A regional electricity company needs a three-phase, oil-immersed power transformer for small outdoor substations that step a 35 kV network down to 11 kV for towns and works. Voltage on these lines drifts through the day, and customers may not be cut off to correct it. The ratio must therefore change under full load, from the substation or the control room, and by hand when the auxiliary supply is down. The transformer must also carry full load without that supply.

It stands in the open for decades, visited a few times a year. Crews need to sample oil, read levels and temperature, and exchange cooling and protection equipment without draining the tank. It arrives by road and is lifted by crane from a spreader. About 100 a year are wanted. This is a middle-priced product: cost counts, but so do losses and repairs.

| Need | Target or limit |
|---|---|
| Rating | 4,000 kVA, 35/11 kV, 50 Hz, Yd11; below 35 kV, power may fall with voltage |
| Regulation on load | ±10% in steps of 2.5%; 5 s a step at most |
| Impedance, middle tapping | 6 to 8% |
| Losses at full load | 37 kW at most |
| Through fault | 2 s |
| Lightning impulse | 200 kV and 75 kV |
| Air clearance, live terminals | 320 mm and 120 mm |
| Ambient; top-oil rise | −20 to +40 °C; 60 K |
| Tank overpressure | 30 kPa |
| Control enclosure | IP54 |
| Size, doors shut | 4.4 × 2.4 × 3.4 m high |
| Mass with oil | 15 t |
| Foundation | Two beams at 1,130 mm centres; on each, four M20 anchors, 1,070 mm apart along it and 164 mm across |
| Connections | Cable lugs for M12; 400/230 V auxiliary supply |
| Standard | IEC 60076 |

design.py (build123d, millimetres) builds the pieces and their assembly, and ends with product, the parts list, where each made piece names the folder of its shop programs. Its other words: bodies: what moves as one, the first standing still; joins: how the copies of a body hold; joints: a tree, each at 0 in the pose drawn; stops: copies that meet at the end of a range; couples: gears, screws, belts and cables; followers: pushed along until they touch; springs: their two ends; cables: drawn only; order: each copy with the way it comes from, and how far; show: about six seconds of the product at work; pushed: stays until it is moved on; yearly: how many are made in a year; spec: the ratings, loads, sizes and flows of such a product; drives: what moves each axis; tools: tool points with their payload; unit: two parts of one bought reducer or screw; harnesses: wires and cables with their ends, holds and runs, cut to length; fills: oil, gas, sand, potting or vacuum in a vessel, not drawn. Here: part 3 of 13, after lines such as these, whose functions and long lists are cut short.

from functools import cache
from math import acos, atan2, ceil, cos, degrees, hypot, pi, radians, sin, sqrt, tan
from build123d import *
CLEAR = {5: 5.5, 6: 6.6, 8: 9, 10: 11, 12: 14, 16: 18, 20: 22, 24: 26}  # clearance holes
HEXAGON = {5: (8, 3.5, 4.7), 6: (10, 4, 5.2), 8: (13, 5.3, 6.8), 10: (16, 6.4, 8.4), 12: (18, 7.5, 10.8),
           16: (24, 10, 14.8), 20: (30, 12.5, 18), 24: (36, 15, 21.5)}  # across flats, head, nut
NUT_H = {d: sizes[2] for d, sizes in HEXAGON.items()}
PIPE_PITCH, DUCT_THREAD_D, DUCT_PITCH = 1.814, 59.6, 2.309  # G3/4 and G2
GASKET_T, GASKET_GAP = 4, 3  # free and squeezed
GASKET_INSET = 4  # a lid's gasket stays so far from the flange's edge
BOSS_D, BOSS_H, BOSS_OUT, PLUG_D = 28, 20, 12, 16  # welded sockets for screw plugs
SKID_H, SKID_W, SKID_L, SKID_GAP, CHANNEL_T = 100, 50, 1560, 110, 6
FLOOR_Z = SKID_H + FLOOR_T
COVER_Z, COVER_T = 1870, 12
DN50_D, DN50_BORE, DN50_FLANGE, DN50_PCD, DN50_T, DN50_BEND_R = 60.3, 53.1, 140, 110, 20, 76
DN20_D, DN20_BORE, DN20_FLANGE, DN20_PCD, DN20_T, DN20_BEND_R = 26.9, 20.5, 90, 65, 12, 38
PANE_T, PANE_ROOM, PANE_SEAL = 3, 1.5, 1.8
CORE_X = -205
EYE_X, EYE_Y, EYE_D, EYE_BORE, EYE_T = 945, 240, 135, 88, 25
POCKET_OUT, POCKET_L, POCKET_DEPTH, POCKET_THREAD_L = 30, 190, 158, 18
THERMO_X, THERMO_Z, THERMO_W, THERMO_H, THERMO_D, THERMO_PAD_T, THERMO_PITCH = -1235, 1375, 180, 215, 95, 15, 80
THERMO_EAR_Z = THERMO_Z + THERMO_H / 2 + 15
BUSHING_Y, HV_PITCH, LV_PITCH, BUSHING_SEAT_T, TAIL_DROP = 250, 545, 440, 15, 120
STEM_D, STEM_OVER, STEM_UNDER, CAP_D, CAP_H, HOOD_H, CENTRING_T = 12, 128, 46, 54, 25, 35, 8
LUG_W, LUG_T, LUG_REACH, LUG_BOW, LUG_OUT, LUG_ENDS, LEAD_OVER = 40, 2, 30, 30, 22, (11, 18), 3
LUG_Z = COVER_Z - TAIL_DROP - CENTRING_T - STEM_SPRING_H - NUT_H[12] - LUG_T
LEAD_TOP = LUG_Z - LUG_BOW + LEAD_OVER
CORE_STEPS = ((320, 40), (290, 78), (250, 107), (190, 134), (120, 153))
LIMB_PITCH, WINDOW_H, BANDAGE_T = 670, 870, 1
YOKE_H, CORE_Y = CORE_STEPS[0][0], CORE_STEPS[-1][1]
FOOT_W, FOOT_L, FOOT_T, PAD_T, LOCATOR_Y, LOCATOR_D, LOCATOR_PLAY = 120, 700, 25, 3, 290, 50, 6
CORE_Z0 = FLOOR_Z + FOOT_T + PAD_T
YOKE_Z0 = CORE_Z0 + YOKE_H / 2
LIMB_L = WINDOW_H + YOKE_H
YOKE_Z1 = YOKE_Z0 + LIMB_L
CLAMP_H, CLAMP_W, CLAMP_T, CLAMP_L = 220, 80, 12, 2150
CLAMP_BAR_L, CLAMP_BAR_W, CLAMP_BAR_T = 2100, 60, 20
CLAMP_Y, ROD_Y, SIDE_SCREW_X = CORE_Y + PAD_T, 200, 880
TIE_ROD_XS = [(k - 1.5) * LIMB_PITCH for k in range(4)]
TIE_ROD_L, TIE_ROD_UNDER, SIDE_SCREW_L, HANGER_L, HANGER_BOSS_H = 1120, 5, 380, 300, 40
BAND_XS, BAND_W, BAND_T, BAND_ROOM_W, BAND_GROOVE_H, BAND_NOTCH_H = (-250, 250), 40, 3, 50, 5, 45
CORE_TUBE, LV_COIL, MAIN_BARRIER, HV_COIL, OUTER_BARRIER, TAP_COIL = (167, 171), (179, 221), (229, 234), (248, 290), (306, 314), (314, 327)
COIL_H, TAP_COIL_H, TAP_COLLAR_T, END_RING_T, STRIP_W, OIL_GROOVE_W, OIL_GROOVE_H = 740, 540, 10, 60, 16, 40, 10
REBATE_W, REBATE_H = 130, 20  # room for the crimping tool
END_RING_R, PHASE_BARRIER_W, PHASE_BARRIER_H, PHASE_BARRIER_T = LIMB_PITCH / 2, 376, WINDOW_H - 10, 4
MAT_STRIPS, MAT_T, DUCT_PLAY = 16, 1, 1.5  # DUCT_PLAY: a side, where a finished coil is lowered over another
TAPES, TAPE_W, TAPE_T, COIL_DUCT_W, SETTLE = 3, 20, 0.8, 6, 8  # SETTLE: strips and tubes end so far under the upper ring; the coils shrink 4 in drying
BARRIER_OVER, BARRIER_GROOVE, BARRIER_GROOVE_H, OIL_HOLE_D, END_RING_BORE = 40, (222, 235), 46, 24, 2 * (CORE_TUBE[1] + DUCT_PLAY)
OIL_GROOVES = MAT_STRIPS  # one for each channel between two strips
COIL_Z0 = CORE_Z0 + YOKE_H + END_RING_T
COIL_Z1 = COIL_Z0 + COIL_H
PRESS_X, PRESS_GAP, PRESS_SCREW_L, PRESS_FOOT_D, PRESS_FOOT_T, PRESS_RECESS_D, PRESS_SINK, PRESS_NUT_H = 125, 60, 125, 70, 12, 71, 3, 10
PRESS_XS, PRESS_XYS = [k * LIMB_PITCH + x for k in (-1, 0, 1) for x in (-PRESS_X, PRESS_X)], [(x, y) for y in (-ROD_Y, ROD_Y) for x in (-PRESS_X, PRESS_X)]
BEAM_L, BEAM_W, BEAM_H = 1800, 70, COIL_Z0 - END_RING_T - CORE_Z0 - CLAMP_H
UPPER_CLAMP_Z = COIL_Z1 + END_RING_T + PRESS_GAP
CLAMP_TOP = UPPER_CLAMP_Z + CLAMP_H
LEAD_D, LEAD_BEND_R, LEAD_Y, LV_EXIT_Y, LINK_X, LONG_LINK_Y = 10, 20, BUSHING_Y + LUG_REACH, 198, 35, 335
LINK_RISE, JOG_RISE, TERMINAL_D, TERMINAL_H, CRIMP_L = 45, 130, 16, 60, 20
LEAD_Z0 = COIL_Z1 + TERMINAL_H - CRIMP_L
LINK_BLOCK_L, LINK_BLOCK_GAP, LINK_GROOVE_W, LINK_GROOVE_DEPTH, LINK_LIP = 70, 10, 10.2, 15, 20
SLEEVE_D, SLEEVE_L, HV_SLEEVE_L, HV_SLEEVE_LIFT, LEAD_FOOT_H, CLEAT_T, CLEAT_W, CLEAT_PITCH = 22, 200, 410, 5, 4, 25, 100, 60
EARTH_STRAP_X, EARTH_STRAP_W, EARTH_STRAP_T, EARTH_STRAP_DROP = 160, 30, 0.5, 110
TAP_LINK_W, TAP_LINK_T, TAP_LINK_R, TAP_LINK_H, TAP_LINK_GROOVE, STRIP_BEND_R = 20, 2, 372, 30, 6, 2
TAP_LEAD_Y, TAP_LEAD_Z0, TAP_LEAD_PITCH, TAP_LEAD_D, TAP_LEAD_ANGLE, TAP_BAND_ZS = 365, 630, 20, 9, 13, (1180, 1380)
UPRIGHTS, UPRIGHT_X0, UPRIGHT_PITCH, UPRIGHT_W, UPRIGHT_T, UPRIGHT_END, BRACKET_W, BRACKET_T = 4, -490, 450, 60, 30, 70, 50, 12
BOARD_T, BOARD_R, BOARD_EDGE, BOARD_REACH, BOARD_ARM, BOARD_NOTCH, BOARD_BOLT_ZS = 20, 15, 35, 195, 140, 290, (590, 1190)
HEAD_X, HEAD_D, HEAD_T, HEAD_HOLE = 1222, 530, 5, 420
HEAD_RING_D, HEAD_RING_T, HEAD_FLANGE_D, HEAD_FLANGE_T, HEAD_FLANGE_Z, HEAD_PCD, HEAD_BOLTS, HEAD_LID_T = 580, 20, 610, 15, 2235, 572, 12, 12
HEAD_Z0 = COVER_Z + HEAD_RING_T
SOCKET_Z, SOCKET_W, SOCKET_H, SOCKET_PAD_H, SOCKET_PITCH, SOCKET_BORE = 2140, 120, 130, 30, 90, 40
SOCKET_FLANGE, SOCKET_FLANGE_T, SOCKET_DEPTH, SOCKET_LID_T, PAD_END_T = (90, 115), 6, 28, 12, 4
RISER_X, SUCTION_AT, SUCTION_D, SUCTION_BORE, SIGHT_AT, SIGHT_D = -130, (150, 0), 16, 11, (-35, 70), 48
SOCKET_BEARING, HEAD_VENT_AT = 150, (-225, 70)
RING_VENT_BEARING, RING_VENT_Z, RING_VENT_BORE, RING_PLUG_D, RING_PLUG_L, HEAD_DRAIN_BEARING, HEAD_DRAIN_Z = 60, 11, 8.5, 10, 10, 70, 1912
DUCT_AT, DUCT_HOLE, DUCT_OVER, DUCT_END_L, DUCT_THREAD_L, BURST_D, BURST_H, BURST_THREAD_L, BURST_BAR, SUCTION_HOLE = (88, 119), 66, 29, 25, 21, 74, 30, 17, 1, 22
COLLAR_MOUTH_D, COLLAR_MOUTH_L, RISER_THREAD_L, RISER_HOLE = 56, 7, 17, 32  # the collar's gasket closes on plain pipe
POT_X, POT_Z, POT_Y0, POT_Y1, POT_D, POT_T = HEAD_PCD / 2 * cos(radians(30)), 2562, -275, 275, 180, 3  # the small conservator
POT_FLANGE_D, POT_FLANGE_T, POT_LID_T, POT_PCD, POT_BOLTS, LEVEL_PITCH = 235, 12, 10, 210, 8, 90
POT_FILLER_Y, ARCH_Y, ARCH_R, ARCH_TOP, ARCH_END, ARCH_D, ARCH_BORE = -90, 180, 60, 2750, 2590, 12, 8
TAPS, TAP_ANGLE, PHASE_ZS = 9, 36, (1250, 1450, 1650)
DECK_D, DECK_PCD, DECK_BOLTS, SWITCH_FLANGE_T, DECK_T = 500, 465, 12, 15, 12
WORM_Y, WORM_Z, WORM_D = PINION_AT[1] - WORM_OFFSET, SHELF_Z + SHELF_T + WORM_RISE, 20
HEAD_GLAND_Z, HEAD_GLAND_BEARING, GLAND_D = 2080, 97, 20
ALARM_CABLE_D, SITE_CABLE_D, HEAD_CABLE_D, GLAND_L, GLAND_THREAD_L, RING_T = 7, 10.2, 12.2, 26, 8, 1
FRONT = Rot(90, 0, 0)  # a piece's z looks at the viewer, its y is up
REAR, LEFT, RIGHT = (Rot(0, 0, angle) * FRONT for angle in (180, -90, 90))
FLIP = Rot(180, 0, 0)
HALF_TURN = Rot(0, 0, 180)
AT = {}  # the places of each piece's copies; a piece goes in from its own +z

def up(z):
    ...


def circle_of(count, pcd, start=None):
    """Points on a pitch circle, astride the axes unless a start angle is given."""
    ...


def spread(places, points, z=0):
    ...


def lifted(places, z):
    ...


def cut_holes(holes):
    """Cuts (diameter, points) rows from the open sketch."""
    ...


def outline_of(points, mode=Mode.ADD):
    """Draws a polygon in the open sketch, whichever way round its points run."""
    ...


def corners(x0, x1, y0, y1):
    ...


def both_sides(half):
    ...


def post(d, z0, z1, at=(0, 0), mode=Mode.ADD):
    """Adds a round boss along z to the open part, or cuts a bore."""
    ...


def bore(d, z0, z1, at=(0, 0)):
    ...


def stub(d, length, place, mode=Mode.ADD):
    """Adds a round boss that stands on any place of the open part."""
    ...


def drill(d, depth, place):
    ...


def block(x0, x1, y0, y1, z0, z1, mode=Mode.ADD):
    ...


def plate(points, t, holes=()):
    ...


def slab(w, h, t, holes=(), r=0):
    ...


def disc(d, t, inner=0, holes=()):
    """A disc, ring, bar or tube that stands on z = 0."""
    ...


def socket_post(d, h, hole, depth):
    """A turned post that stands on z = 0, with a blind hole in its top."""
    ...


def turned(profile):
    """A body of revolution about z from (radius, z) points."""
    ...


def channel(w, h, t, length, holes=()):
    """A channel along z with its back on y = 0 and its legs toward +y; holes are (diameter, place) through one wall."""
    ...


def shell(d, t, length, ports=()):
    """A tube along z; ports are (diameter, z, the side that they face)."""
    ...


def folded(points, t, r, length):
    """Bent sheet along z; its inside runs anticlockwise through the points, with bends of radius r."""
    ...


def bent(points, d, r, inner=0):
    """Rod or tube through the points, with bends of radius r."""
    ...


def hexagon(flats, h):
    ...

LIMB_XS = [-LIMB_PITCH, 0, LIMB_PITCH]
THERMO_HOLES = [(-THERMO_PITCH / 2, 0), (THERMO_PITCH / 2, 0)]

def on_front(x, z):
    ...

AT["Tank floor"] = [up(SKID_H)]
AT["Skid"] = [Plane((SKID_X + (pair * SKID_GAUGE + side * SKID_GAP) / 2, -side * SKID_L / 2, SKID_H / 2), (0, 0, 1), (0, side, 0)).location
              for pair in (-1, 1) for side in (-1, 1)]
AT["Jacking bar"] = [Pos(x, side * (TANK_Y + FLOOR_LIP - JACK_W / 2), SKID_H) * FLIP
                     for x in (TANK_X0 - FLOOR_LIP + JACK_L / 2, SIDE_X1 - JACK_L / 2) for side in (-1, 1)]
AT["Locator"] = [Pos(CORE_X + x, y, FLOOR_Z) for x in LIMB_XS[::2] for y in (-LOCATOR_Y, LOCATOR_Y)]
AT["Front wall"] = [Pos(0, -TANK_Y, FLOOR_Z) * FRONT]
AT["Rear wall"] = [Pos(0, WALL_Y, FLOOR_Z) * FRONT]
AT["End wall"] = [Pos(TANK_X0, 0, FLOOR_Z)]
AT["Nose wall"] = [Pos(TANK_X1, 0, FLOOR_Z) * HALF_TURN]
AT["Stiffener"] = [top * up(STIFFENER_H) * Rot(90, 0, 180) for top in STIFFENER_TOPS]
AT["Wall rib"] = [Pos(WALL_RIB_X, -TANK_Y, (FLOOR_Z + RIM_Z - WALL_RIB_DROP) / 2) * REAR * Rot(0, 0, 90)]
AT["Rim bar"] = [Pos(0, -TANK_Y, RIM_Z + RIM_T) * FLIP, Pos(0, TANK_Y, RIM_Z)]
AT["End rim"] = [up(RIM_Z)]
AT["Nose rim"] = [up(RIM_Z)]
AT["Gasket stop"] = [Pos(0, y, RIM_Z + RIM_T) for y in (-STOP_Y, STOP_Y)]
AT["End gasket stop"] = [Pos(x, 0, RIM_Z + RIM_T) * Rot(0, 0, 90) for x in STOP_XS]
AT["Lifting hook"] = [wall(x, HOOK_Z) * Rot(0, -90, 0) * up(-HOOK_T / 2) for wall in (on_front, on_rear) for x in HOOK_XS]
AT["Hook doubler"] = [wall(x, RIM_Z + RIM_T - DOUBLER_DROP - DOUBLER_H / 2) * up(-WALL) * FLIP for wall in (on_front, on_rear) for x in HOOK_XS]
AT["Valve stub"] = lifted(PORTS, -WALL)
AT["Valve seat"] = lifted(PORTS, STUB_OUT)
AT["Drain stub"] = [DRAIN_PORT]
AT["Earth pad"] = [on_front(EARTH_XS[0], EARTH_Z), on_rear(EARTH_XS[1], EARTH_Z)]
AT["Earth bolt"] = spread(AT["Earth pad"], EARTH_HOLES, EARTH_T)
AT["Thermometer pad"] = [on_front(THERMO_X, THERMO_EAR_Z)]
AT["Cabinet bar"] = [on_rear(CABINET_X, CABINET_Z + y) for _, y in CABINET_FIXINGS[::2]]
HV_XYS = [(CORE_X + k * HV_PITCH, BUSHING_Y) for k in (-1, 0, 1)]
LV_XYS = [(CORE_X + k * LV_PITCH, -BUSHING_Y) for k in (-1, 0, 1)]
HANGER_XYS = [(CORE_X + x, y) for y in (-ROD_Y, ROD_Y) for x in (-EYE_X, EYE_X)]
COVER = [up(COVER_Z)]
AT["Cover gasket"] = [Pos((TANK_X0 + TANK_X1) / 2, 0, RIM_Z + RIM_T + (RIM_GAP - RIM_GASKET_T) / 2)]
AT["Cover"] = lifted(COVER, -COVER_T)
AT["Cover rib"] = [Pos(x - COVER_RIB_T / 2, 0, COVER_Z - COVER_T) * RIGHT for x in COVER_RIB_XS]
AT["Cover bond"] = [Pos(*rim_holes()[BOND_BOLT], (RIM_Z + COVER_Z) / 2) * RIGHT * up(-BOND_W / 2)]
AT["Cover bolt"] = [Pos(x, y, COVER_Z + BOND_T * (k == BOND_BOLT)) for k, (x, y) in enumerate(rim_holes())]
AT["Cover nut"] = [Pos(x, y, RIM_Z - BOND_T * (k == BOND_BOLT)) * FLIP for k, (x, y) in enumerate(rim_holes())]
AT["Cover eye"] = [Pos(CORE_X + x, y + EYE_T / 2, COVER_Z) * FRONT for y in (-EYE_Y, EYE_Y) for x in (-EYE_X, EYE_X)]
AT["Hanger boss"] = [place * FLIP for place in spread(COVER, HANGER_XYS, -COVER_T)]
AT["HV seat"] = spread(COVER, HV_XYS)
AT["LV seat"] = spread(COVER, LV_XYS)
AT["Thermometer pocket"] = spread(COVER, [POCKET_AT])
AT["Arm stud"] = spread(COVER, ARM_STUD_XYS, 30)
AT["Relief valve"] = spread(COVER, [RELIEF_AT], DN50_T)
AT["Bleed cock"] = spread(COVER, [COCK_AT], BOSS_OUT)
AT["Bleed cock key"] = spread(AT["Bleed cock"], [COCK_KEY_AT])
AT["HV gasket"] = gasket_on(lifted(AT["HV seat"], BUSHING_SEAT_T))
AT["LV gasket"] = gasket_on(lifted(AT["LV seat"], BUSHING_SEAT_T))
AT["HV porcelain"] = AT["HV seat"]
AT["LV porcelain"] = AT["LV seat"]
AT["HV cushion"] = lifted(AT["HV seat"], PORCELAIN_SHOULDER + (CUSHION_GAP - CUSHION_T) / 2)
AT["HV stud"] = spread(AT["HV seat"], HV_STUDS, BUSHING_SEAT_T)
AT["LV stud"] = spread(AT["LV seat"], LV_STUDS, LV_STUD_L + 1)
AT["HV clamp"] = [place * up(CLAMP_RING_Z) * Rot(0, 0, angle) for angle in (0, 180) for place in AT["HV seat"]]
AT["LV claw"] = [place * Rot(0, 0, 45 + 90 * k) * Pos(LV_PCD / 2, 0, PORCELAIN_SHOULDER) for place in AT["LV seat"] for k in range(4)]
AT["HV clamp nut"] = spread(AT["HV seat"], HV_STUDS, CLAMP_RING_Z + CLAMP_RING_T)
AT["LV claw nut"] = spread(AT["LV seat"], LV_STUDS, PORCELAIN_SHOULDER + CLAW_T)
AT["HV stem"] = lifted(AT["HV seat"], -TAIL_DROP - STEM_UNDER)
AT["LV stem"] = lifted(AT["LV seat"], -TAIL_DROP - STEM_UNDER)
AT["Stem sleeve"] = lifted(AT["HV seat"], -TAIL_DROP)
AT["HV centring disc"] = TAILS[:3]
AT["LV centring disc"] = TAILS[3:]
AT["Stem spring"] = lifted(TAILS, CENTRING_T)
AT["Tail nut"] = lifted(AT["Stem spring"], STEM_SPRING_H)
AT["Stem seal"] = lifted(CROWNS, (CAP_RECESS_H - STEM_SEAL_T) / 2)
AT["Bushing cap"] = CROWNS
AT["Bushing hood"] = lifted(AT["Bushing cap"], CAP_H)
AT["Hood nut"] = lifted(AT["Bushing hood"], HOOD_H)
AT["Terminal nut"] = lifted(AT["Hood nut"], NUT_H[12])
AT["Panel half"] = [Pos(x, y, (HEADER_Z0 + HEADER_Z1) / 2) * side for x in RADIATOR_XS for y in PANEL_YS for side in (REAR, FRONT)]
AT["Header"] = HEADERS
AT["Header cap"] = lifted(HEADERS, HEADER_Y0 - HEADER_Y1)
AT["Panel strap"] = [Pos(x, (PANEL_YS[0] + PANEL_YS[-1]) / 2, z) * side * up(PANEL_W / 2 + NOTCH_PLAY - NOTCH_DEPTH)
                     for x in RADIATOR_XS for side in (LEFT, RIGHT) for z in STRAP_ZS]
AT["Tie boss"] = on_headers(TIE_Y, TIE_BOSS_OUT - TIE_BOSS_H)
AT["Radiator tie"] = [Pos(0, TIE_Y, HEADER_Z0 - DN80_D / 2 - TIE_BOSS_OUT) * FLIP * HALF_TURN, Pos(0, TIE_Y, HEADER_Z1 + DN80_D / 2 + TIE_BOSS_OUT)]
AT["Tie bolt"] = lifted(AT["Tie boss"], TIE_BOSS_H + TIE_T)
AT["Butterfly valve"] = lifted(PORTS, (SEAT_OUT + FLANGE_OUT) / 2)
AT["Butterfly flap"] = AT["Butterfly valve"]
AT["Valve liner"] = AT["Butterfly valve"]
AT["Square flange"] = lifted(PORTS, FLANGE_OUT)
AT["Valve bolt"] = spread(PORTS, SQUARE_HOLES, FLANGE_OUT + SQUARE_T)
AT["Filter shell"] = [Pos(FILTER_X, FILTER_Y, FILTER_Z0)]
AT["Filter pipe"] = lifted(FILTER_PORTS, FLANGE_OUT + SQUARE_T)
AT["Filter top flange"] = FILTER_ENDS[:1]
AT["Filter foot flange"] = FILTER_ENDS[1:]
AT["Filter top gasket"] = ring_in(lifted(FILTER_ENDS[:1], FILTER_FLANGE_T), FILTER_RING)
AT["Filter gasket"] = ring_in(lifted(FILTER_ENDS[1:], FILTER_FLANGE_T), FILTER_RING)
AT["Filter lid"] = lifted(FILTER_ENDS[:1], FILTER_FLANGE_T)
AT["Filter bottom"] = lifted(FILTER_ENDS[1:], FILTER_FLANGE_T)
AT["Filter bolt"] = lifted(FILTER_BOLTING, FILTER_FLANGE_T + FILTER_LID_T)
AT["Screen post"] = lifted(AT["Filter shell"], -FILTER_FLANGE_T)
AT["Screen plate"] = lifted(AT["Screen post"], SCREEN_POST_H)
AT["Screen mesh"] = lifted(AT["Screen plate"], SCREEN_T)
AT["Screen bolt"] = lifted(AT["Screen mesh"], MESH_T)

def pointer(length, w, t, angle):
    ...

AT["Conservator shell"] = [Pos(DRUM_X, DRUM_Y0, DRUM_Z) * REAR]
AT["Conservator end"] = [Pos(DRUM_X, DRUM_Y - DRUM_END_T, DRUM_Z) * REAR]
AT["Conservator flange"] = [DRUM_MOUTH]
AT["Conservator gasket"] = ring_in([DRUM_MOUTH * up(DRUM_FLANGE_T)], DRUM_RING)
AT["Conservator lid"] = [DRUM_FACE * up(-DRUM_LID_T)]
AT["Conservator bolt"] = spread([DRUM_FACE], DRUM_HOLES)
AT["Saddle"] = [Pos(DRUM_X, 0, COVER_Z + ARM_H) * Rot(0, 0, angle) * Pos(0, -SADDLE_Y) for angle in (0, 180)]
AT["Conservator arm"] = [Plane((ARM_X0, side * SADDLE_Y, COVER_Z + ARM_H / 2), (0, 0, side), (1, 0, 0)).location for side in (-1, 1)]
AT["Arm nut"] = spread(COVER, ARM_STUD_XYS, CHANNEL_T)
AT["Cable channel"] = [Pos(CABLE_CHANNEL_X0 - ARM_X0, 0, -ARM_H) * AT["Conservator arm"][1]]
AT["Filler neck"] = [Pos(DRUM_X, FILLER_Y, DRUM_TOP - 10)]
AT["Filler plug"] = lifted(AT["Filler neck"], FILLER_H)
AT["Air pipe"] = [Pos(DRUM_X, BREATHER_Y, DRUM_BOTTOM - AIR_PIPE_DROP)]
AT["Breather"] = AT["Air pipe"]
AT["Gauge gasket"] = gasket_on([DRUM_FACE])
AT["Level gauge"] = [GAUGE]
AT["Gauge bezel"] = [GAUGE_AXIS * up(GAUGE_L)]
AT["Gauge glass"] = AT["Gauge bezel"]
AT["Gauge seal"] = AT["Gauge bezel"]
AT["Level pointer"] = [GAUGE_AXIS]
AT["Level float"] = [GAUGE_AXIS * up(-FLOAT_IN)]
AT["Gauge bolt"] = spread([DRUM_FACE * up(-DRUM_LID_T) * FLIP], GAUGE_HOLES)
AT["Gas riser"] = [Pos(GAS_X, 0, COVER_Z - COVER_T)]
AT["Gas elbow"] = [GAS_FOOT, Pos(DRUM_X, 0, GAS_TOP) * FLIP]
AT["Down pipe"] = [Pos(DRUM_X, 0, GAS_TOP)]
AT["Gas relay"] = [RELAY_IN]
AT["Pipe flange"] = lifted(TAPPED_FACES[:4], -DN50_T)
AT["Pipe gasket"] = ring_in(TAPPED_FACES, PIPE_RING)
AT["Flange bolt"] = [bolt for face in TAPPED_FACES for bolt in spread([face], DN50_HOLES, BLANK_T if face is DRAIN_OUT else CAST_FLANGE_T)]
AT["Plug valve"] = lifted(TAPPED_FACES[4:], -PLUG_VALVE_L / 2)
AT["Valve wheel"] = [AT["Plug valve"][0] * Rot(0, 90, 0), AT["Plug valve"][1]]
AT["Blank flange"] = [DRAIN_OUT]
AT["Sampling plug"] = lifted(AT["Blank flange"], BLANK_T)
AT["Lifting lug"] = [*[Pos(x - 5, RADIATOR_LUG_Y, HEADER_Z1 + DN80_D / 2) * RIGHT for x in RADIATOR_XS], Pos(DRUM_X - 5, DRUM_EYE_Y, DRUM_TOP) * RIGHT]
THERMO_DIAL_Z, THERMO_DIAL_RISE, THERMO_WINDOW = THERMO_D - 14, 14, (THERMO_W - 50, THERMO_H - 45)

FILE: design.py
@cache
def make_thermometer():
    ear = THERMO_EAR_Z - THERMO_Z
    with BuildPart() as part:
        add(slab(THERMO_W, THERMO_H, THERMO_D, r=20))
        fillet(part.edges().group_by(Axis.Z)[-1], 6)
        add(Pos(0, ear - 5) * slab(THERMO_PITCH + 30, 40, 5, [(CLEAR[8], [(x, 5) for x, _ in THERMO_HOLES])], 5))
        add(up(THERMO_DIAL_Z - 1) * slab(*THERMO_WINDOW, 15, r=20), mode=Mode.SUBTRACT)
        bore(5, THERMO_DIAL_Z - 20, THERMO_D, (0, THERMO_DIAL_RISE))
        for x in (-15, 15):
            stub(18, 18, Pos(x, -THERMO_H / 2, THERMO_D / 2) * FRONT)  # capillary outlet and cable gland
    return part.part


@cache
def make_thermometer_mask():
    return slab(*THERMO_WINDOW, 1, [(5, [(0, THERMO_DIAL_RISE)])], 20)


@cache
def make_thermometer_dial():
    with BuildPart() as part:
        add(slab(THERMO_WINDOW[0] - 10, THERMO_WINDOW[1] - 38, 1, [(5, [(0, 0)])], 18))
        with Locations(up(1)), PolarLocations(48, 13, -30, 260):
            Box(12, 2, 0.6, mode=Mode.SUBTRACT)  # ticks
    return part.part


def thermometer_window(inset):
    return slab(*[side - 2 * inset for side in THERMO_WINDOW], PANE_T, r=20 - inset)


@cache
def make_thermometer_glass():
    return thermometer_window(PANE_ROOM)


@cache
def make_thermometer_seal():
    with BuildPart() as part:
        add(thermometer_window(0))
        add(thermometer_window(PANE_SEAL), mode=Mode.SUBTRACT)
    return part.part


@cache
def make_thermometer_pointer():
    with BuildPart() as part:
        post(4.9, -21, 3)
        add(up(3) * pointer(46, 5, 2, 150))
    return part.part


@cache
def make_thermometer_bulb():
    with BuildPart() as part:
        post(13, -150, -12)
        post(PLUG_D, -12, 0)
        add(hexagon(24, 14))
        post(10, 14, 30)
    return part.part


THERMO = on_front(THERMO_X, THERMO_Z) * up(THERMO_PAD_T)

AT["Thermometer"] = [THERMO]
AT["Thermometer mask"] = [THERMO * up(THERMO_DIAL_Z - 1)]
AT["Thermometer dial"] = [THERMO * Pos(0, THERMO_DIAL_RISE, THERMO_DIAL_Z)]
AT["Thermometer pointer"] = lifted(AT["Thermometer dial"], 1)
AT["Thermometer glass"] = [THERMO * up(THERMO_D - 4)]
AT["Thermometer seal"] = AT["Thermometer glass"]
AT["Thermometer bolt"] = spread(AT["Thermometer pad"], THERMO_HOLES, THERMO_PAD_T + 5)
AT["Thermometer bulb"] = lifted(AT["Thermometer pocket"], POCKET_OUT)

# ---------------------------------------------------------------- active part


def core_packets(outline):
    """A stepped stack, its sheets square to y; outline gives a packet's mitred shape from half its width."""
    with BuildPart() as part:
        for width, half_stack in CORE_STEPS:
            with BuildSketch(Plane.XZ):
                outline_of(outline(width / 2))
            extrude(amount=half_stack, both=True)
    return part.part


@cache
def make_outer_limb():
    return core_packets(lambda w: both_sides([(-w, LIMB_L / 2 - w), (w, LIMB_L / 2 + w)]))


@cache
def make_centre_limb():
    return core_packets(lambda w: both_sides([(-w, LIMB_L / 2 - w), (0, LIMB_L / 2), (w, LIMB_L / 2 - w)]))


@cache
def make_yoke():
    return core_packets(lambda w: [(-LIMB_PITCH - w, -w), (LIMB_PITCH + w, -w), (LIMB_PITCH - w, w), (w, w), (0, 0), (-w, w), (w - LIMB_PITCH, w)])


@cache
def make_upper_yoke():
    """Its third and fourth packets part round the earth strap, and squeeze it."""
    with BuildPart() as part:
        add(make_yoke())
        with Locations((-EARTH_STRAP_X, CORE_STEPS[2][1], YOKE_Z1 - CLAMP_TOP)):
            Box(EARTH_STRAP_W, EARTH_STRAP_T, EARTH_STRAP_DROP, align=(Align.CENTER, Align.MIN, Align.MIN), mode=Mode.SUBTRACT)
    return part.part


def limb_outline(grow=0):
    """The line of a tape that is drawn taut over the corners of a limb's steps."""
    quarter = [(width / 2, half_stack) for width, half_stack in CORE_STEPS]
    with BuildSketch() as section:
        outline_of(both_sides([*quarter, *[(-x, y) for x, y in reversed(quarter)]]))
        if grow:
            offset(amount=grow, kind=Kind.INTERSECTION)
    return section.sketch


@cache
def make_limb_bandage():
    """Resin glass tape, wound taut over the height of the window; it presses the limb's sheets together."""
    with BuildPart() as part:
        with BuildSketch():
            add(limb_outline(BANDAGE_T))
            add(limb_outline(), mode=Mode.SUBTRACT)
        extrude(amount=PHASE_BARRIER_H)
    return part.part


def yoke_band(half):
    """Resin glass tape, wound taut round a yoke and both of its clamps between two limbs; it is no closed turn of metal."""
    with BuildPart() as part:
        with BuildSketch() as section:
            outline_of([*half, *[(-y, z) for y, z in reversed(half)]])
            inside = section.sketch
            offset(amount=BAND_T)
            add(inside, mode=Mode.SUBTRACT)
        extrude(amount=BAND_W / 2, both=True)
    return part.part


@cache
def make_lower_yoke_band():
    foot, steps = CORE_Z0 - YOKE_Z0, [(y, width / 2) for width, y in CORE_STEPS[1::-1]]
    return yoke_band([(CLAMP_Y + CLAMP_W, foot), (CLAMP_Y + CLAMP_W, foot + CLAMP_H), *steps])


@cache
def make_upper_yoke_band():
    foot, crown = UPPER_CLAMP_Z - YOKE_Z1, CORE_STEPS[0][1]
    return yoke_band([(crown, -YOKE_H / 2), (CLAMP_Y + CLAMP_W, foot), (CLAMP_Y + CLAMP_W, foot + CLAMP_H), (crown, YOKE_H / 2)])


FOOT_BOLTS = [(0, -ROD_Y), (0, ROD_Y)]
COIL_SIDE_HOLES = [(CLEAR[20], [*TIE_ROD_XS, *PRESS_XS])]


@cache
def make_core_foot():
    return slab(FOOT_W, FOOT_L, FOOT_T, [(16, FOOT_BOLTS), (LOCATOR_D + LOCATOR_PLAY, [(0, -LOCATOR_Y), (0, LOCATOR_Y)])], 10)


@cache
def make_foot_pad():
    return slab(FOOT_W + 20, 2 * (CLAMP_Y + CLAMP_W), PAD_T, [(CLEAR[16], FOOT_BOLTS)])


@cache
def make_clamp_pad():
    return slab(2 * SIDE_SCREW_X + 100, CLAMP_H, PAD_T, [(CLEAR[24], [(-SIDE_SCREW_X, 0), (SIDE_SCREW_X, 0)])])


@cache
def make_yoke_cradle():
    """It fills the steps under one side of the lower yoke, so that each packet stands on the feet."""
    stairs = [(y, (YOKE_H - width) / 2) for (_, inner), (width, outer) in zip(CORE_STEPS, CORE_STEPS[1:]) for y in (inner, outer)]
    with BuildPart() as part:
        with BuildSketch(Plane.YZ):
            outline_of([(stairs[0][0], 0), *stairs, (CORE_Y, 0)])
        extrude(amount=LIMB_PITCH + FOOT_W / 2, both=True)
    return part.part


def yoke_clamp(top_holes, bottom_holes):
    """A channel with its +x flange on top; holes are (diameter, distances from its middle)."""
    holes = [(CLEAR[24], up(CLAMP_L / 2 + x) * REAR) for x in (-SIDE_SCREW_X, SIDE_SCREW_X)]
    for flange, rows in ((CLAMP_H / 2 - CLAMP_T, top_holes), (-CLAMP_H / 2, bottom_holes)):
        holes += [(d, Pos(flange, ROD_Y - CLAMP_Y, CLAMP_L / 2 + x) * RIGHT) for d, xs in rows for x in xs]
    return channel(CLAMP_H, CLAMP_W, CLAMP_T, CLAMP_L, holes)


@cache
def make_lower_clamp():
    return yoke_clamp([(CLEAR[20], TIE_ROD_XS)], [(CLEAR[16], LIMB_XS)])


def upper_clamp(pitch, tapped=()):
    cleats = [k * pitch + side * CLEAT_PITCH / 2 for k in (-1, 0, 1) for side in (-1, 1)]
    return yoke_clamp([(CLEAR[24], (-EYE_X, EYE_X)), (10, [*cleats, *tapped])], COIL_SIDE_HOLES)


@cache
def make_front_upper_clamp():
    return upper_clamp(LV_PITCH, [-EARTH_STRAP_X])


@cache
def make_rear_upper_clamp():
    return upper_clamp(LIMB_PITCH)


CLAMP_BAR_Y = CLAMP_Y + CLAMP_T + CLAMP_BAR_W / 2
BAR_ROD_HOLES, BAR_SCREW_HOLES = ([(x, ROD_Y - CLAMP_BAR_Y) for x in xs] for xs in (TIE_ROD_XS, PRESS_XS))


def clamp_bar(*holes):
    """It doubles the flange that carries a short circuit's thrust from the coils to the tie rods."""
    return slab(CLAMP_BAR_L, CLAMP_BAR_W, CLAMP_BAR_T, holes)


@cache
def make_lower_clamp_bar():
    return clamp_bar((20, BAR_ROD_HOLES))


@cache
def make_clamp_bar():
    return clamp_bar((CLEAR[20], BAR_ROD_HOLES), (20, BAR_SCREW_HOLES))


EARTH_STRAP_LINE = [(ROD_Y - CORE_STEPS[2][1] - EARTH_STRAP_T, -EARTH_STRAP_DROP), (ROD_Y - CORE_STEPS[2][1] - EARTH_STRAP_T, 0), (-18, 0)]


@cache
def make_core_earth_strap():
    with BuildPart() as part:
        add(folded(EARTH_STRAP_LINE, EARTH_STRAP_T, STRIP_BEND_R, EARTH_STRAP_W))
        drill(CLEAR[10], EARTH_STRAP_T, up(EARTH_STRAP_W / 2) * REAR)
    return part.part


@cache
def make_coil_beam():
    """It carries the lower end rings along a clamp; the tie rods place it, and it bridges the yoke bands."""
    with BuildPart() as part:
        add(slab(BEAM_L, BEAM_W, BEAM_H, [(CLEAR[20], [(x, 0) for x in TIE_ROD_XS[1:3]])]))
        with Locations(*[(x, 0) for x in BAND_XS]):
            Box(BAND_ROOM_W, BEAM_W, 2 * BAND_NOTCH_H, mode=Mode.SUBTRACT)
    return part.part


@cache
def make_pressure_screw():
    """Four press each upper end ring with 25 kN apiece, and are taken up again after drying."""
    flange = PRESS_SINK + PRESS_GAP
    with BuildPart() as part:
        add(turned([(0, 0), (PRESS_FOOT_D / 2, 0), (PRESS_FOOT_D / 2, PRESS_FOOT_T), (16, 2 * PRESS_FOOT_T), (0, 2 * PRESS_FOOT_T)]))
        post(20, 0, PRESS_SCREW_L)
        add(up(flange) * FLIP * hexagon(HEXAGON[20][0], PRESS_NUT_H))
        add(up(PRESS_SCREW_L) * FLIP * hexagon(10, 12), mode=Mode.SUBTRACT)
    return part.part


LINK_GROOVE_YS = (ROD_Y - LONG_LINK_Y, ROD_Y - LEAD_Y)
LINK_ARM_H = LEAD_Z0 + LINK_RISE - LEAD_D / 2 + LINK_GROOVE_DEPTH - COIL_Z1 - END_RING_T


@cache
def make_link_block():
    """It lies on an upper end ring, in front of a pressure screw; its grooves brace the delta links against a short circuit."""
    with BuildPart() as part:
        block(-LINK_BLOCK_L / 2, LINK_BLOCK_L / 2, LINK_GROOVE_YS[0] - LINK_LIP, -PRESS_FOOT_D / 2 - LINK_BLOCK_GAP, 0, LINK_ARM_H)
        with Locations(*[(0, y, LINK_ARM_H) for y in LINK_GROOVE_YS]):
            Box(LINK_BLOCK_L, LINK_GROOVE_W, 2 * LINK_GROOVE_DEPTH, mode=Mode.SUBTRACT)
    return part.part


def hoop(radii, h):
    return disc(2 * radii[1], h, 2 * radii[0])


def channels(inner, outer):
    """The section of a duct between its strips; the strips of all ducts stand in line, and so carry a short circuit's thrust to the limb."""
    with BuildSketch() as section:
        Circle(outer)
        Circle(inner, mode=Mode.SUBTRACT)
        with PolarLocations(outer, MAT_STRIPS, 180 / MAT_STRIPS):
            Rectangle(outer, STRIP_W, mode=Mode.SUBTRACT)
    return section.sketch


def ducted_winding(radii):
    """Strips that are wound in half way keep an oil duct open from end to end, so that no conductor lies more than 9 from the oil."""
    with BuildPart() as part:
        add(hoop(radii, COIL_H))
        extrude(channels(*[(sum(radii) + side * COIL_DUCT_W) / 2 for side in (-1, 1)]), amount=COIL_H, mode=Mode.SUBTRACT)
    return part.part


OIL_HOLES = circle_of(OIL_GROOVES, 2 * LV_EXIT_Y, 0)


def end_ring(windows=()):
    """It bears on the coils at z = 0, and the main barrier runs on into its round groove. Radial grooves and, inside the barrier, holes let the oil through; its flats hold the phase barriers."""
    with BuildPart() as part:
        with BuildSketch():
            Circle(END_RING_R)
            Rectangle(LIMB_PITCH - PHASE_BARRIER_T, 2 * LIMB_PITCH, mode=Mode.INTERSECT)
            Circle(END_RING_BORE / 2, mode=Mode.SUBTRACT)
            cut_holes([(OIL_HOLE_D, OIL_HOLES)])
            for span, y in windows:
                with Locations((0, y)):
                    RectangleRounded(span + TERMINAL_D + 12, TERMINAL_D + 12, 7, mode=Mode.SUBTRACT)
        extrude(amount=END_RING_T)
        add(hoop(BARRIER_GROOVE, BARRIER_GROOVE_H), mode=Mode.SUBTRACT)
        with PolarLocations(END_RING_R, OIL_GROOVES):
            Box(1.2 * END_RING_R, OIL_GROOVE_W, 2 * OIL_GROOVE_H, mode=Mode.SUBTRACT)
    return part.part

@cache
def make_lower_end_ring():
    """Its back bears on the yoke and the coil beams."""
    with BuildPart() as part:
        add(end_ring())
        with Locations(*[(x, 0, END_RING_T) for x in BAND_XS]):
            Box(BAND_ROOM_W, 2 * END_RING_R, 2 * BAND_GROOVE_H, mode=Mode.SUBTRACT)
    return part.part


@cache
def make_upper_end_ring():
    """The pressure ring: it lies 10 clear of the yoke, and the feet of the pressure screws centre it."""
    with BuildPart() as part:
        add(end_ring([(0, LEAD_Y), (2 * LINK_X, -LV_EXIT_Y)]))
        block(-REBATE_W / 2, REBATE_W / 2, -END_RING_R, 0, END_RING_T - REBATE_H, END_RING_T, Mode.SUBTRACT)
        for at in PRESS_XYS:
            bore(PRESS_RECESS_D, END_RING_T - PRESS_SINK, END_RING_T, at)
    return part.part


@cache
def make_phase_barrier():
    return slab(PHASE_BARRIER_W, PHASE_BARRIER_H, PHASE_BARRIER_T, r=BOARD_R)


@cache
def make_core_tube():
    return hoop(CORE_TUBE, PHASE_BARRIER_H)


@cache
def make_lv_winding():
    return ducted_winding(LV_COIL)  # two strips in hand, 11 kV; 3.55 kW on 3.0 m2


@cache
def make_main_barrier():
    return hoop(MAIN_BARRIER, COIL_H + 2 * BARRIER_OVER)


@cache
def make_hv_winding():
    return ducted_winding(HV_COIL)  # continuous discs, 18.2 kV; 4.45 kW on 4.2 m2


@cache
def make_outer_barrier():
    """The tap winding lies between the collars that are wound on its ends, and is pressed through them."""
    with BuildPart() as part:
        add(hoop((OUTER_BARRIER[0], OUTER_BARRIER[1] + TAP_COLLAR_T), COIL_H))
        add(up((COIL_H - TAP_COIL_H) / 2) * hoop(TAP_COIL, TAP_COIL_H), mode=Mode.SUBTRACT)
        bore(2 * OUTER_BARRIER[1], COIL_H - SETTLE, COIL_H)
    return part.part


@cache
def make_tap_winding():
    """Eight starts of 505 V, each over the whole height, so that the ampere-turns balance on every tap. The taps are on the returns, which lie side by side under its tape."""
    return hoop(TAP_COIL, TAP_COIL_H)


def duct_mat(inner, outer):
    """Pressboard strips on a paper backing, which is wound on a tube; the coil lies on the strips, its bore open to the oil."""
    with BuildPart() as part:
        with BuildSketch():
            Circle(inner + MAT_T)
            with PolarLocations(outer, MAT_STRIPS, 180 / MAT_STRIPS):
                Rectangle(outer - inner, STRIP_W, align=(Align.MAX, Align.CENTER))
            Circle(outer, mode=Mode.INTERSECT)
            Circle(inner + 0.1, mode=Mode.SUBTRACT)
        extrude(amount=COIL_H - SETTLE)
    return part.part


def ladder(inner, outer, h):
    """Pressboard strips with only narrow tapes round their backs, so that the face under them stays bare to the oil."""
    pitch = (h - TAPE_W) / (TAPES - 1)
    with BuildPart() as part:
        add(hoop((inner, outer), h))
        extrude(channels(inner - 1, outer - TAPE_T), amount=h, mode=Mode.SUBTRACT)
        for k in range(TAPES - 1):
            extrude(up(TAPE_W + k * pitch) * channels(inner - 1, outer + 1), amount=pitch - TAPE_W, mode=Mode.SUBTRACT)
    return part.part


@cache
def make_limb_packing():
    """Its slats are driven in between the limb's bandage and the core tube, one behind each duct strip, and back the LV winding every 70."""
    with BuildPart() as part:
        add(ladder(CORE_Y, CORE_TUBE[0] - 0.05, PHASE_BARRIER_H))
        extrude(limb_outline(BANDAGE_T), amount=PHASE_BARRIER_H, mode=Mode.SUBTRACT)
    return part.part


@cache
def make_core_duct_mat():
    return duct_mat(CORE_TUBE[1], LV_COIL[0])


@cache
def make_lv_duct_mat():
    return ladder(LV_COIL[1] + 0.1, MAIN_BARRIER[0] - DUCT_PLAY, COIL_H - SETTLE)


@cache
def make_hv_duct_mat():
    return ladder(HV_COIL[1] + 0.1, OUTER_BARRIER[0] - DUCT_PLAY, COIL_H - SETTLE)


@cache
def make_main_duct_mat():
    return duct_mat(MAIN_BARRIER[1], HV_COIL[0])


@cache
def make_winding_terminal():
    """It is brazed to the winding's end; its barrel stands clear of the end ring and is crimped on a lead."""
    return socket_post(TERMINAL_D, TERMINAL_H, LEAD_D, CRIMP_L)


LEAD_RISE = LEAD_TOP - LEAD_Z0


def lv_lead_line(side):
    y, shift = LV_EXIT_Y - LEAD_Y, side * (LV_PITCH - LIMB_PITCH)
    jog = [(0, y, JOG_RISE), (shift, y, JOG_RISE)] if side else []
    return [(0, 0, 0), (0, 0, LINK_RISE), (0, y, LINK_RISE), *jog, (shift, y, LEAD_RISE)]


@cache
def make_left_lv_lead():
    return bent(lv_lead_line(-1), LEAD_D, LEAD_BEND_R)


@cache
def make_middle_lv_lead():
    return bent(lv_lead_line(0), LEAD_D, LEAD_BEND_R)


@cache
def make_right_lv_lead():
    return bent(lv_lead_line(1), LEAD_D, LEAD_BEND_R)


def link_line(span, out):
    y = LV_EXIT_Y - out
    return [(0, 0, 0), (0, 0, LINK_RISE), (0, y, LINK_RISE), (span, y, LINK_RISE), (span, 0, LINK_RISE), (span, 0, 0)]


SHORT_LINK_LINE, LONG_LINK_LINE = link_line(LIMB_PITCH - 2 * LINK_X, LEAD_Y), link_line(2 * (LIMB_PITCH + LINK_X), LONG_LINK_Y)


@cache
def make_short_delta_link():
    return bent(SHORT_LINK_LINE, LEAD_D, LEAD_BEND_R)


@cache
def make_long_delta_link():
    return bent(LONG_LINK_LINE, LEAD_D, LEAD_BEND_R)


@cache
def make_hv_lead():
    with BuildPart() as part:
        post(LEAD_D, 0, LEAD_TOP - COIL_Z1)
        post(TERMINAL_D, 0, LEAD_FOOT_H)  # brazed on the winding's first turn
    return part.part


@cache
def make_hv_lead_sleeve():
    return disc(SLEEVE_D - 0.1, HV_SLEEVE_L, LEAD_D + 1)  # paper from the winding to well over the clamp


@cache
def make_lead_sleeve():
    return disc(SLEEVE_D - 0.1, SLEEVE_L, LEAD_D + 1)


CLEAT_HOLES = [(-CLEAT_PITCH / 2, ROD_Y - LEAD_Y), (CLEAT_PITCH / 2, ROD_Y - LEAD_Y)]


@cache
def make_lead_cleat():
    return plate(corners(-CLEAT_W / 2, CLEAT_W / 2, ROD_Y - LEAD_Y - 35, 30), CLEAT_T, [(SLEEVE_D, [(0, 0)]), (CLEAR[10], CLEAT_HOLES)])


def lug_line(reach):
    return [(reach - LUG_ENDS[0], -LUG_BOW), (reach + LUG_OUT, -LUG_BOW), (reach + LUG_OUT, 0), (-LUG_ENDS[1], 0)]


def lead_lug(reach):
    """A bow of soft strip from a lead to its stem, which keeps the coil's movements off the porcelain."""
    with BuildPart() as part:  # lug M12
        add(folded(lug_line(reach), LUG_T, STRIP_BEND_R, LUG_W))
        drill(STEM_D + 1, LUG_T, up(LUG_W / 2) * REAR)
        drill(LEAD_D + 0.1, LUG_T, Pos(reach, -LUG_BOW, LUG_W / 2) * FRONT)
    return part.part


LONG_LUG_REACH = hypot(LIMB_PITCH - HV_PITCH, LUG_REACH)


@cache
def make_lead_lug():
    return lead_lug(LUG_REACH)


@cache
def make_long_lead_lug():
    return lead_lug(LONG_LUG_REACH)


TAP_LINK_LINE = [(HV_COIL[0] + 10, 0), (TAP_LINK_R, 0), (TAP_LINK_R, TAP_LINK_H)]
CLAMP_ZS = (CORE_Z0 + CLAMP_H / 2, UPPER_CLAMP_Z + CLAMP_H / 2)
CLAMP_BAR_ZS = (CORE_Z0 + CLAMP_H - CLAMP_T - CLAMP_BAR_T, UPPER_CLAMP_Z + CLAMP_T)
TAP_LEAD_ZS = [TAP_LEAD_Z0 + row * TAP_LEAD_PITCH for row in range(3 * TAPS)]


@cache
def make_tap_link():
    return folded(TAP_LINK_LINE, TAP_LINK_T, STRIP_BEND_R, TAP_LINK_W)  # it brings the foot of the HV winding out through an oil groove


@cache
def make_lead_upright():
    holes = [(CLEAR[10], [(0, z) for z in CLAMP_ZS]), (TAP_LEAD_D, [(0, z) for z in TAP_LEAD_ZS])]
    with BuildPart() as part:
        add(plate(corners(-UPRIGHT_W / 2, UPRIGHT_W / 2, CLAMP_ZS[0] - UPRIGHT_END, CLAMP_ZS[1] + UPRIGHT_END), UPRIGHT_T, holes))
        for z in BOARD_BOLT_ZS:
            drill(CLEAR[10], UPRIGHT_W, Pos(-UPRIGHT_W / 2, z, UPRIGHT_T / 2) * RIGHT)
    return part.part


@cache
def make_upright_bracket():
    return plate(corners(CLAMP_Y + CLAMP_T - TAP_LEAD_Y, UPRIGHT_W / 2, -BRACKET_W / 2, BRACKET_W / 2), BRACKET_T, [(10, [(0, 0)])])


CORE = Pos(CORE_X, 0, 0)
COILS = [Pos(CORE_X + x, 0, COIL_Z0) for x in LIMB_XS]
COIL_TOPS = lifted(COILS, COIL_H)
LEAD_FEET = lifted(COILS, LEAD_Z0 - COIL_Z0)
CORE_SIDES = [CORE * HALF_TURN, CORE]
PRESS_SEATS = spread(COIL_TOPS, PRESS_XYS, END_RING_T)
TIE_ROD_XYS = [(x, y) for y in (-ROD_Y, ROD_Y) for x in TIE_ROD_XS]
UPRIGHT_XS = [UPRIGHT_X0 + k * UPRIGHT_PITCH for k in range(UPRIGHTS)]
SIDE_SCREWS = [CORE * Pos(x, 0, z) for z in CLAMP_ZS for x in (-SIDE_SCREW_X, SIDE_SCREW_X)]
RISERS = [CORE * Pos(x, LEAD_Y) for x in LIMB_XS] + [Pos(x, -LEAD_Y) * HALF_TURN for x, _ in LV_XYS]
LUGS = [Pos(x, y, LUG_Z) * Rot(0, 0, degrees(atan2(riser.position.Y - y, riser.position.X - x))) * FRONT * up(-LUG_W / 2) for (x, y), riser in zip(HV_XYS + LV_XYS, RISERS)]


def clamps_at(z):
    return [side * Plane((-CLAMP_L / 2, CLAMP_Y, z), (0, 0, -1), (1, 0, 0)).location * up(CLAMP_L) * Rot(0, 180, 0) for side in CORE_SIDES]


AT["Core foot"] = [CORE * Pos(x, 0, FLOOR_Z) for x in LIMB_XS]
AT["Foot pad"] = lifted(AT["Core foot"], FOOT_T)
AT["Foot bolt"] = spread(AT["Foot pad"], FOOT_BOLTS, PAD_T + CLAMP_T)
AT["Yoke"] = [CORE * up(YOKE_Z0)]
AT["Upper yoke"] = [CORE * up(YOKE_Z1) * FLIP]
AT["Yoke cradle"] = lifted(CORE_SIDES, CORE_Z0)
AT["Outer limb"] = [side * Pos(LIMB_PITCH, 0, YOKE_Z0 + LIMB_L / 2) for side in CORE_SIDES]
AT["Centre limb"] = [CORE * up(YOKE_Z0 + LIMB_L / 2)]
AT["Clamp pad"] = [side * Pos(0, CORE_Y, z) * REAR for z in CLAMP_ZS for side in CORE_SIDES]
AT["Lower clamp"] = clamps_at(CLAMP_ZS[0])
AT["Front upper clamp"] = clamps_at(CLAMP_ZS[1])[:1]
AT["Rear upper clamp"] = clamps_at(CLAMP_ZS[1])[1:]
AT["Lower clamp bar"], AT["Clamp bar"] = ([side * Pos(0, CLAMP_BAR_Y, z) for side in CORE_SIDES] for z in CLAMP_BAR_ZS)
AT["Lower yoke band"], AT["Upper yoke band"] = ([CORE * Pos(x, 0, z) * RIGHT for x in BAND_XS] for z in (YOKE_Z0, YOKE_Z1))
AT["Side screw"], AT["Side nut"] = ([place * side * up(CLAMP_Y + CLAMP_T) for place in SIDE_SCREWS] for side in (FRONT, REAR))
AT["Tie rod"] = spread([CORE], TIE_ROD_XYS, CLAMP_BAR_ZS[0] - TIE_ROD_UNDER + TIE_ROD_L)
AT["Tie rod nut"] = spread([CORE], TIE_ROD_XYS, CLAMP_BAR_ZS[1] + CLAMP_BAR_T)
AT["Lower end ring"] = [coil * FLIP for coil in COILS]
AT["Upper end ring"] = COIL_TOPS
AT["Coil beam"] = [CORE * Pos(0, y, CORE_Z0 + CLAMP_H) for y in (-ROD_Y, ROD_Y)]
AT["Link block"] = [place for place in PRESS_SEATS if place.position.Y < 0 and abs(place.position.X - CORE_X) < LIMB_PITCH]
AT["Pressure screw"] = lifted(PRESS_SEATS, -PRESS_SINK)
AT["Phase barrier"] = [CORE * Pos(x - PHASE_BARRIER_T / 2, 0, CORE_Z0 + YOKE_H + PHASE_BARRIER_H / 2) * RIGHT for x in TIE_ROD_XS[1:3]]
for name in ("Limb bandage", "Limb packing", "Core tube"):
    AT[name] = lifted(COILS, -END_RING_T)
for name in ("Core duct mat", "LV winding", "LV duct mat", "Main duct mat", "HV winding", "HV duct mat", "Outer barrier"):
    AT[name] = COILS
AT["Main barrier"] = lifted(COILS, -BARRIER_OVER)
AT["Tap winding"] = lifted(COILS, (COIL_H - TAP_COIL_H) / 2)
for name, foot in zip(("Left LV lead", "Middle LV lead", "Right LV lead"), LEAD_FEET):
    AT[name] = [foot * Pos(0, -LV_EXIT_Y)]
AT["Winding terminal"] = [top * Pos(x, -LV_EXIT_Y) for x in (-LINK_X, 0, LINK_X) for top in COIL_TOPS]
AT["Short delta link"] = spread(LEAD_FEET[:2], [(LINK_X, -LV_EXIT_Y)])
AT["Long delta link"] = spread(LEAD_FEET[:1], [(-LINK_X, -LV_EXIT_Y)])
AT["HV lead"] = lifted(RISERS[:3], COIL_Z1)
AT["HV lead sleeve"] = lifted(AT["HV lead"], HV_SLEEVE_LIFT)
AT["Lead sleeve"] = lifted(RISERS[3:], LEAD_Z0 + JOG_RISE + LEAD_BEND_R + 10)
AT["Lead cleat"] = lifted(RISERS, CLAMP_TOP)
AT["Cleat bolt"] = spread(AT["Lead cleat"], CLEAT_HOLES, CLEAT_T)
AT["Long lead lug"], AT["Lead lug"] = LUGS[0:3:2], [LUGS[1], *LUGS[3:]]
AT["Lug nut"] = lifted(AT["Tail nut"], NUT_H[12] + LUG_T)
AT["Core earth strap"] = [CORE * Pos(-EARTH_STRAP_X - EARTH_STRAP_W / 2, -ROD_Y, CLAMP_TOP) * RIGHT]
AT["Strap bolt"] = [CORE * Pos(-EARTH_STRAP_X, -ROD_Y, CLAMP_TOP + EARTH_STRAP_T)]
AT["Tap link"] = [coil * Rot(0, 0, TAP_LINK_GROOVE * 360 / OIL_GROOVES) * FRONT * up(-TAP_LINK_W / 2) for coil in COILS]
AT["Upright bracket"] = [Pos(x - BRACKET_T, TAP_LEAD_Y, z) * RIGHT for z in CLAMP_ZS for x in UPRIGHT_XS]
AT["Lead upright"] = [Pos(x, TAP_LEAD_Y) * RIGHT for x in UPRIGHT_XS]
AT["Upright bolt"] = lifted(AT["Upright bracket"], BRACKET_T + UPRIGHT_T)
AT["Hanger"] = spread(COVER, HANGER_XYS, -COVER_T - 3)  # their nuts are set to the measured depth of the tank
AT["Hanger nut"] = [*spread([up(CLAMP_TOP)], HANGER_XYS), *[place * FLIP for place in spread([up(CLAMP_TOP - CLAMP_T)], HANGER_XYS)]]

# ---------------------------------------------------------------- tap changer head and its conservator

HEAD_HOLES, DECK_HOLES, POT_HOLES = circle_of(HEAD_BOLTS, HEAD_PCD, -30), circle_of(DECK_BOLTS, DECK_PCD), circle_of(POT_BOLTS, POT_PCD)
STRUT_HOLES = HEAD_HOLES[0:3:2]
SOCKET_HOLES = [(x, y) for x in (-35, 35) for y in (-SOCKET_PITCH / 2, SOCKET_PITCH / 2)]
SOCKET_OUT = sqrt((HEAD_D / 2) ** 2 - (SOCKET_W / 2 - CHANNEL_T) ** 2) + SOCKET_PAD_H
LEVEL_HOLES = [(0, -LEVEL_PITCH / 2), (0, LEVEL_PITCH / 2)]
SOCKET_SIDE = Rot(0, 0, SOCKET_BEARING) * RIGHT
SURGE_GLAND = Pos(30, 48 + GLAND_L, 70) * REAR
GLAND_SIDE = Rot(0, 0, HEAD_GLAND_BEARING) * RIGHT
DRAIN_SIDE = Rot(0, 0, HEAD_DRAIN_BEARING) * RIGHT
HEAD_PORTS = [(SOCKET_BORE, SOCKET_Z - HEAD_Z0, SOCKET_SIDE), (BOSS_D, HEAD_GLAND_Z - HEAD_Z0, GLAND_SIDE), (BOSS_D, HEAD_DRAIN_Z - HEAD_Z0, DRAIN_SIDE)]
FLANGE_SCREW_XYS = circle_of(4, DECK_PCD, 0)
RING_VENT = Rot(0, 0, RING_VENT_BEARING) * Pos(HEAD_RING_D / 2, 0, RING_VENT_Z) * RIGHT
POT_PORTS = [(DN20_D, -POT_Y0, FRONT), (BOSS_D, POT_FILLER_Y - POT_Y0, REAR), (ARCH_D, ARCH_Y - POT_Y0, REAR)]


@cache
def make_head_ring():
    with BuildPart() as part:
        add(disc(HEAD_RING_D, HEAD_RING_T, HEAD_HOLE, [(10, DECK_HOLES), (8, FLANGE_SCREW_XYS)]))
        drill(RING_VENT_BORE, HEAD_RING_D / 2, RING_VENT * FLIP)  # it bleeds the pocket round the switch
        drill(RING_PLUG_D, RING_PLUG_L + 3, RING_VENT * FLIP)
    return part.part


@cache
def make_bursting_disc():
    """It is screwed on the relief duct, outdoors, and its membrane opens upward."""
    with BuildPart() as part:
        add(disc(BURST_D, BURST_H, 0, [(6, circle_of(4, BURST_D))]))  # notches for a hook spanner
        add(Pos(BURST_D / 2 - 1, 0, BURST_THREAD_L + 4) * RIGHT * hexagon(8, 6))  # bleed screw
        bore(DUCT_THREAD_D, 0, BURST_THREAD_L)
        bore(DN50_BORE, 0, BURST_H - 4)
        bore(DN50_BORE, BURST_H - 3, BURST_H)
    return part.part


@cache
def make_head_shell():
    with BuildPart() as part:
        add(shell(HEAD_D, HEAD_T, HEAD_FLANGE_Z - HEAD_Z0, HEAD_PORTS))
        drill(BOSS_D, HEAD_D, Pos(0, WORM_Y, WORM_Z - HEAD_Z0) * RIGHT)
    return part.part


@cache
def make_head_flange():
    return disc(HEAD_FLANGE_D, HEAD_FLANGE_T, HEAD_D - 2 * HEAD_T, [(12, HEAD_HOLES)])


@cache
def make_head_gasket():
    return disc(HEAD_FLANGE_D - 2 * GASKET_INSET, GASKET_T, HEAD_D, [(CLEAR[12], HEAD_HOLES)])


@cache
def make_head_lid():
    holes = [(CLEAR[12], HEAD_HOLES), (RISER_HOLE, [(RISER_X, 0)]), (SUCTION_HOLE, [SUCTION_AT]), (SIGHT_D, [SIGHT_AT]), (PLUG_D, [HEAD_VENT_AT]),
             (DUCT_HOLE, [DUCT_AT])]
    return disc(HEAD_FLANGE_D, HEAD_LID_T, 0, holes)


@cache
def make_socket_pad():
    holes = [(d, Pos(x, 0, SOCKET_H / 2 + y) * REAR) for d, points in ((6, SOCKET_HOLES), (SOCKET_BORE, [(0, 0)])) for x, y in points]
    return channel(SOCKET_W, SOCKET_PAD_H, CHANNEL_T, SOCKET_H, holes)


@cache
def make_socket_pad_end():
    half = SOCKET_W / 2 - CHANNEL_T
    return plate(corners(0, SOCKET_OUT - CHANNEL_T, -half, half), PAD_END_T, [(HEAD_D, [(0, 0)])])  # it shuts the pad against the weather


@cache
def make_socket_gasket():
    return slab(*SOCKET_FLANGE, GASKET_T, [(CLEAR[6], SOCKET_HOLES), (SOCKET_BORE, [(0, 0)])], 6)
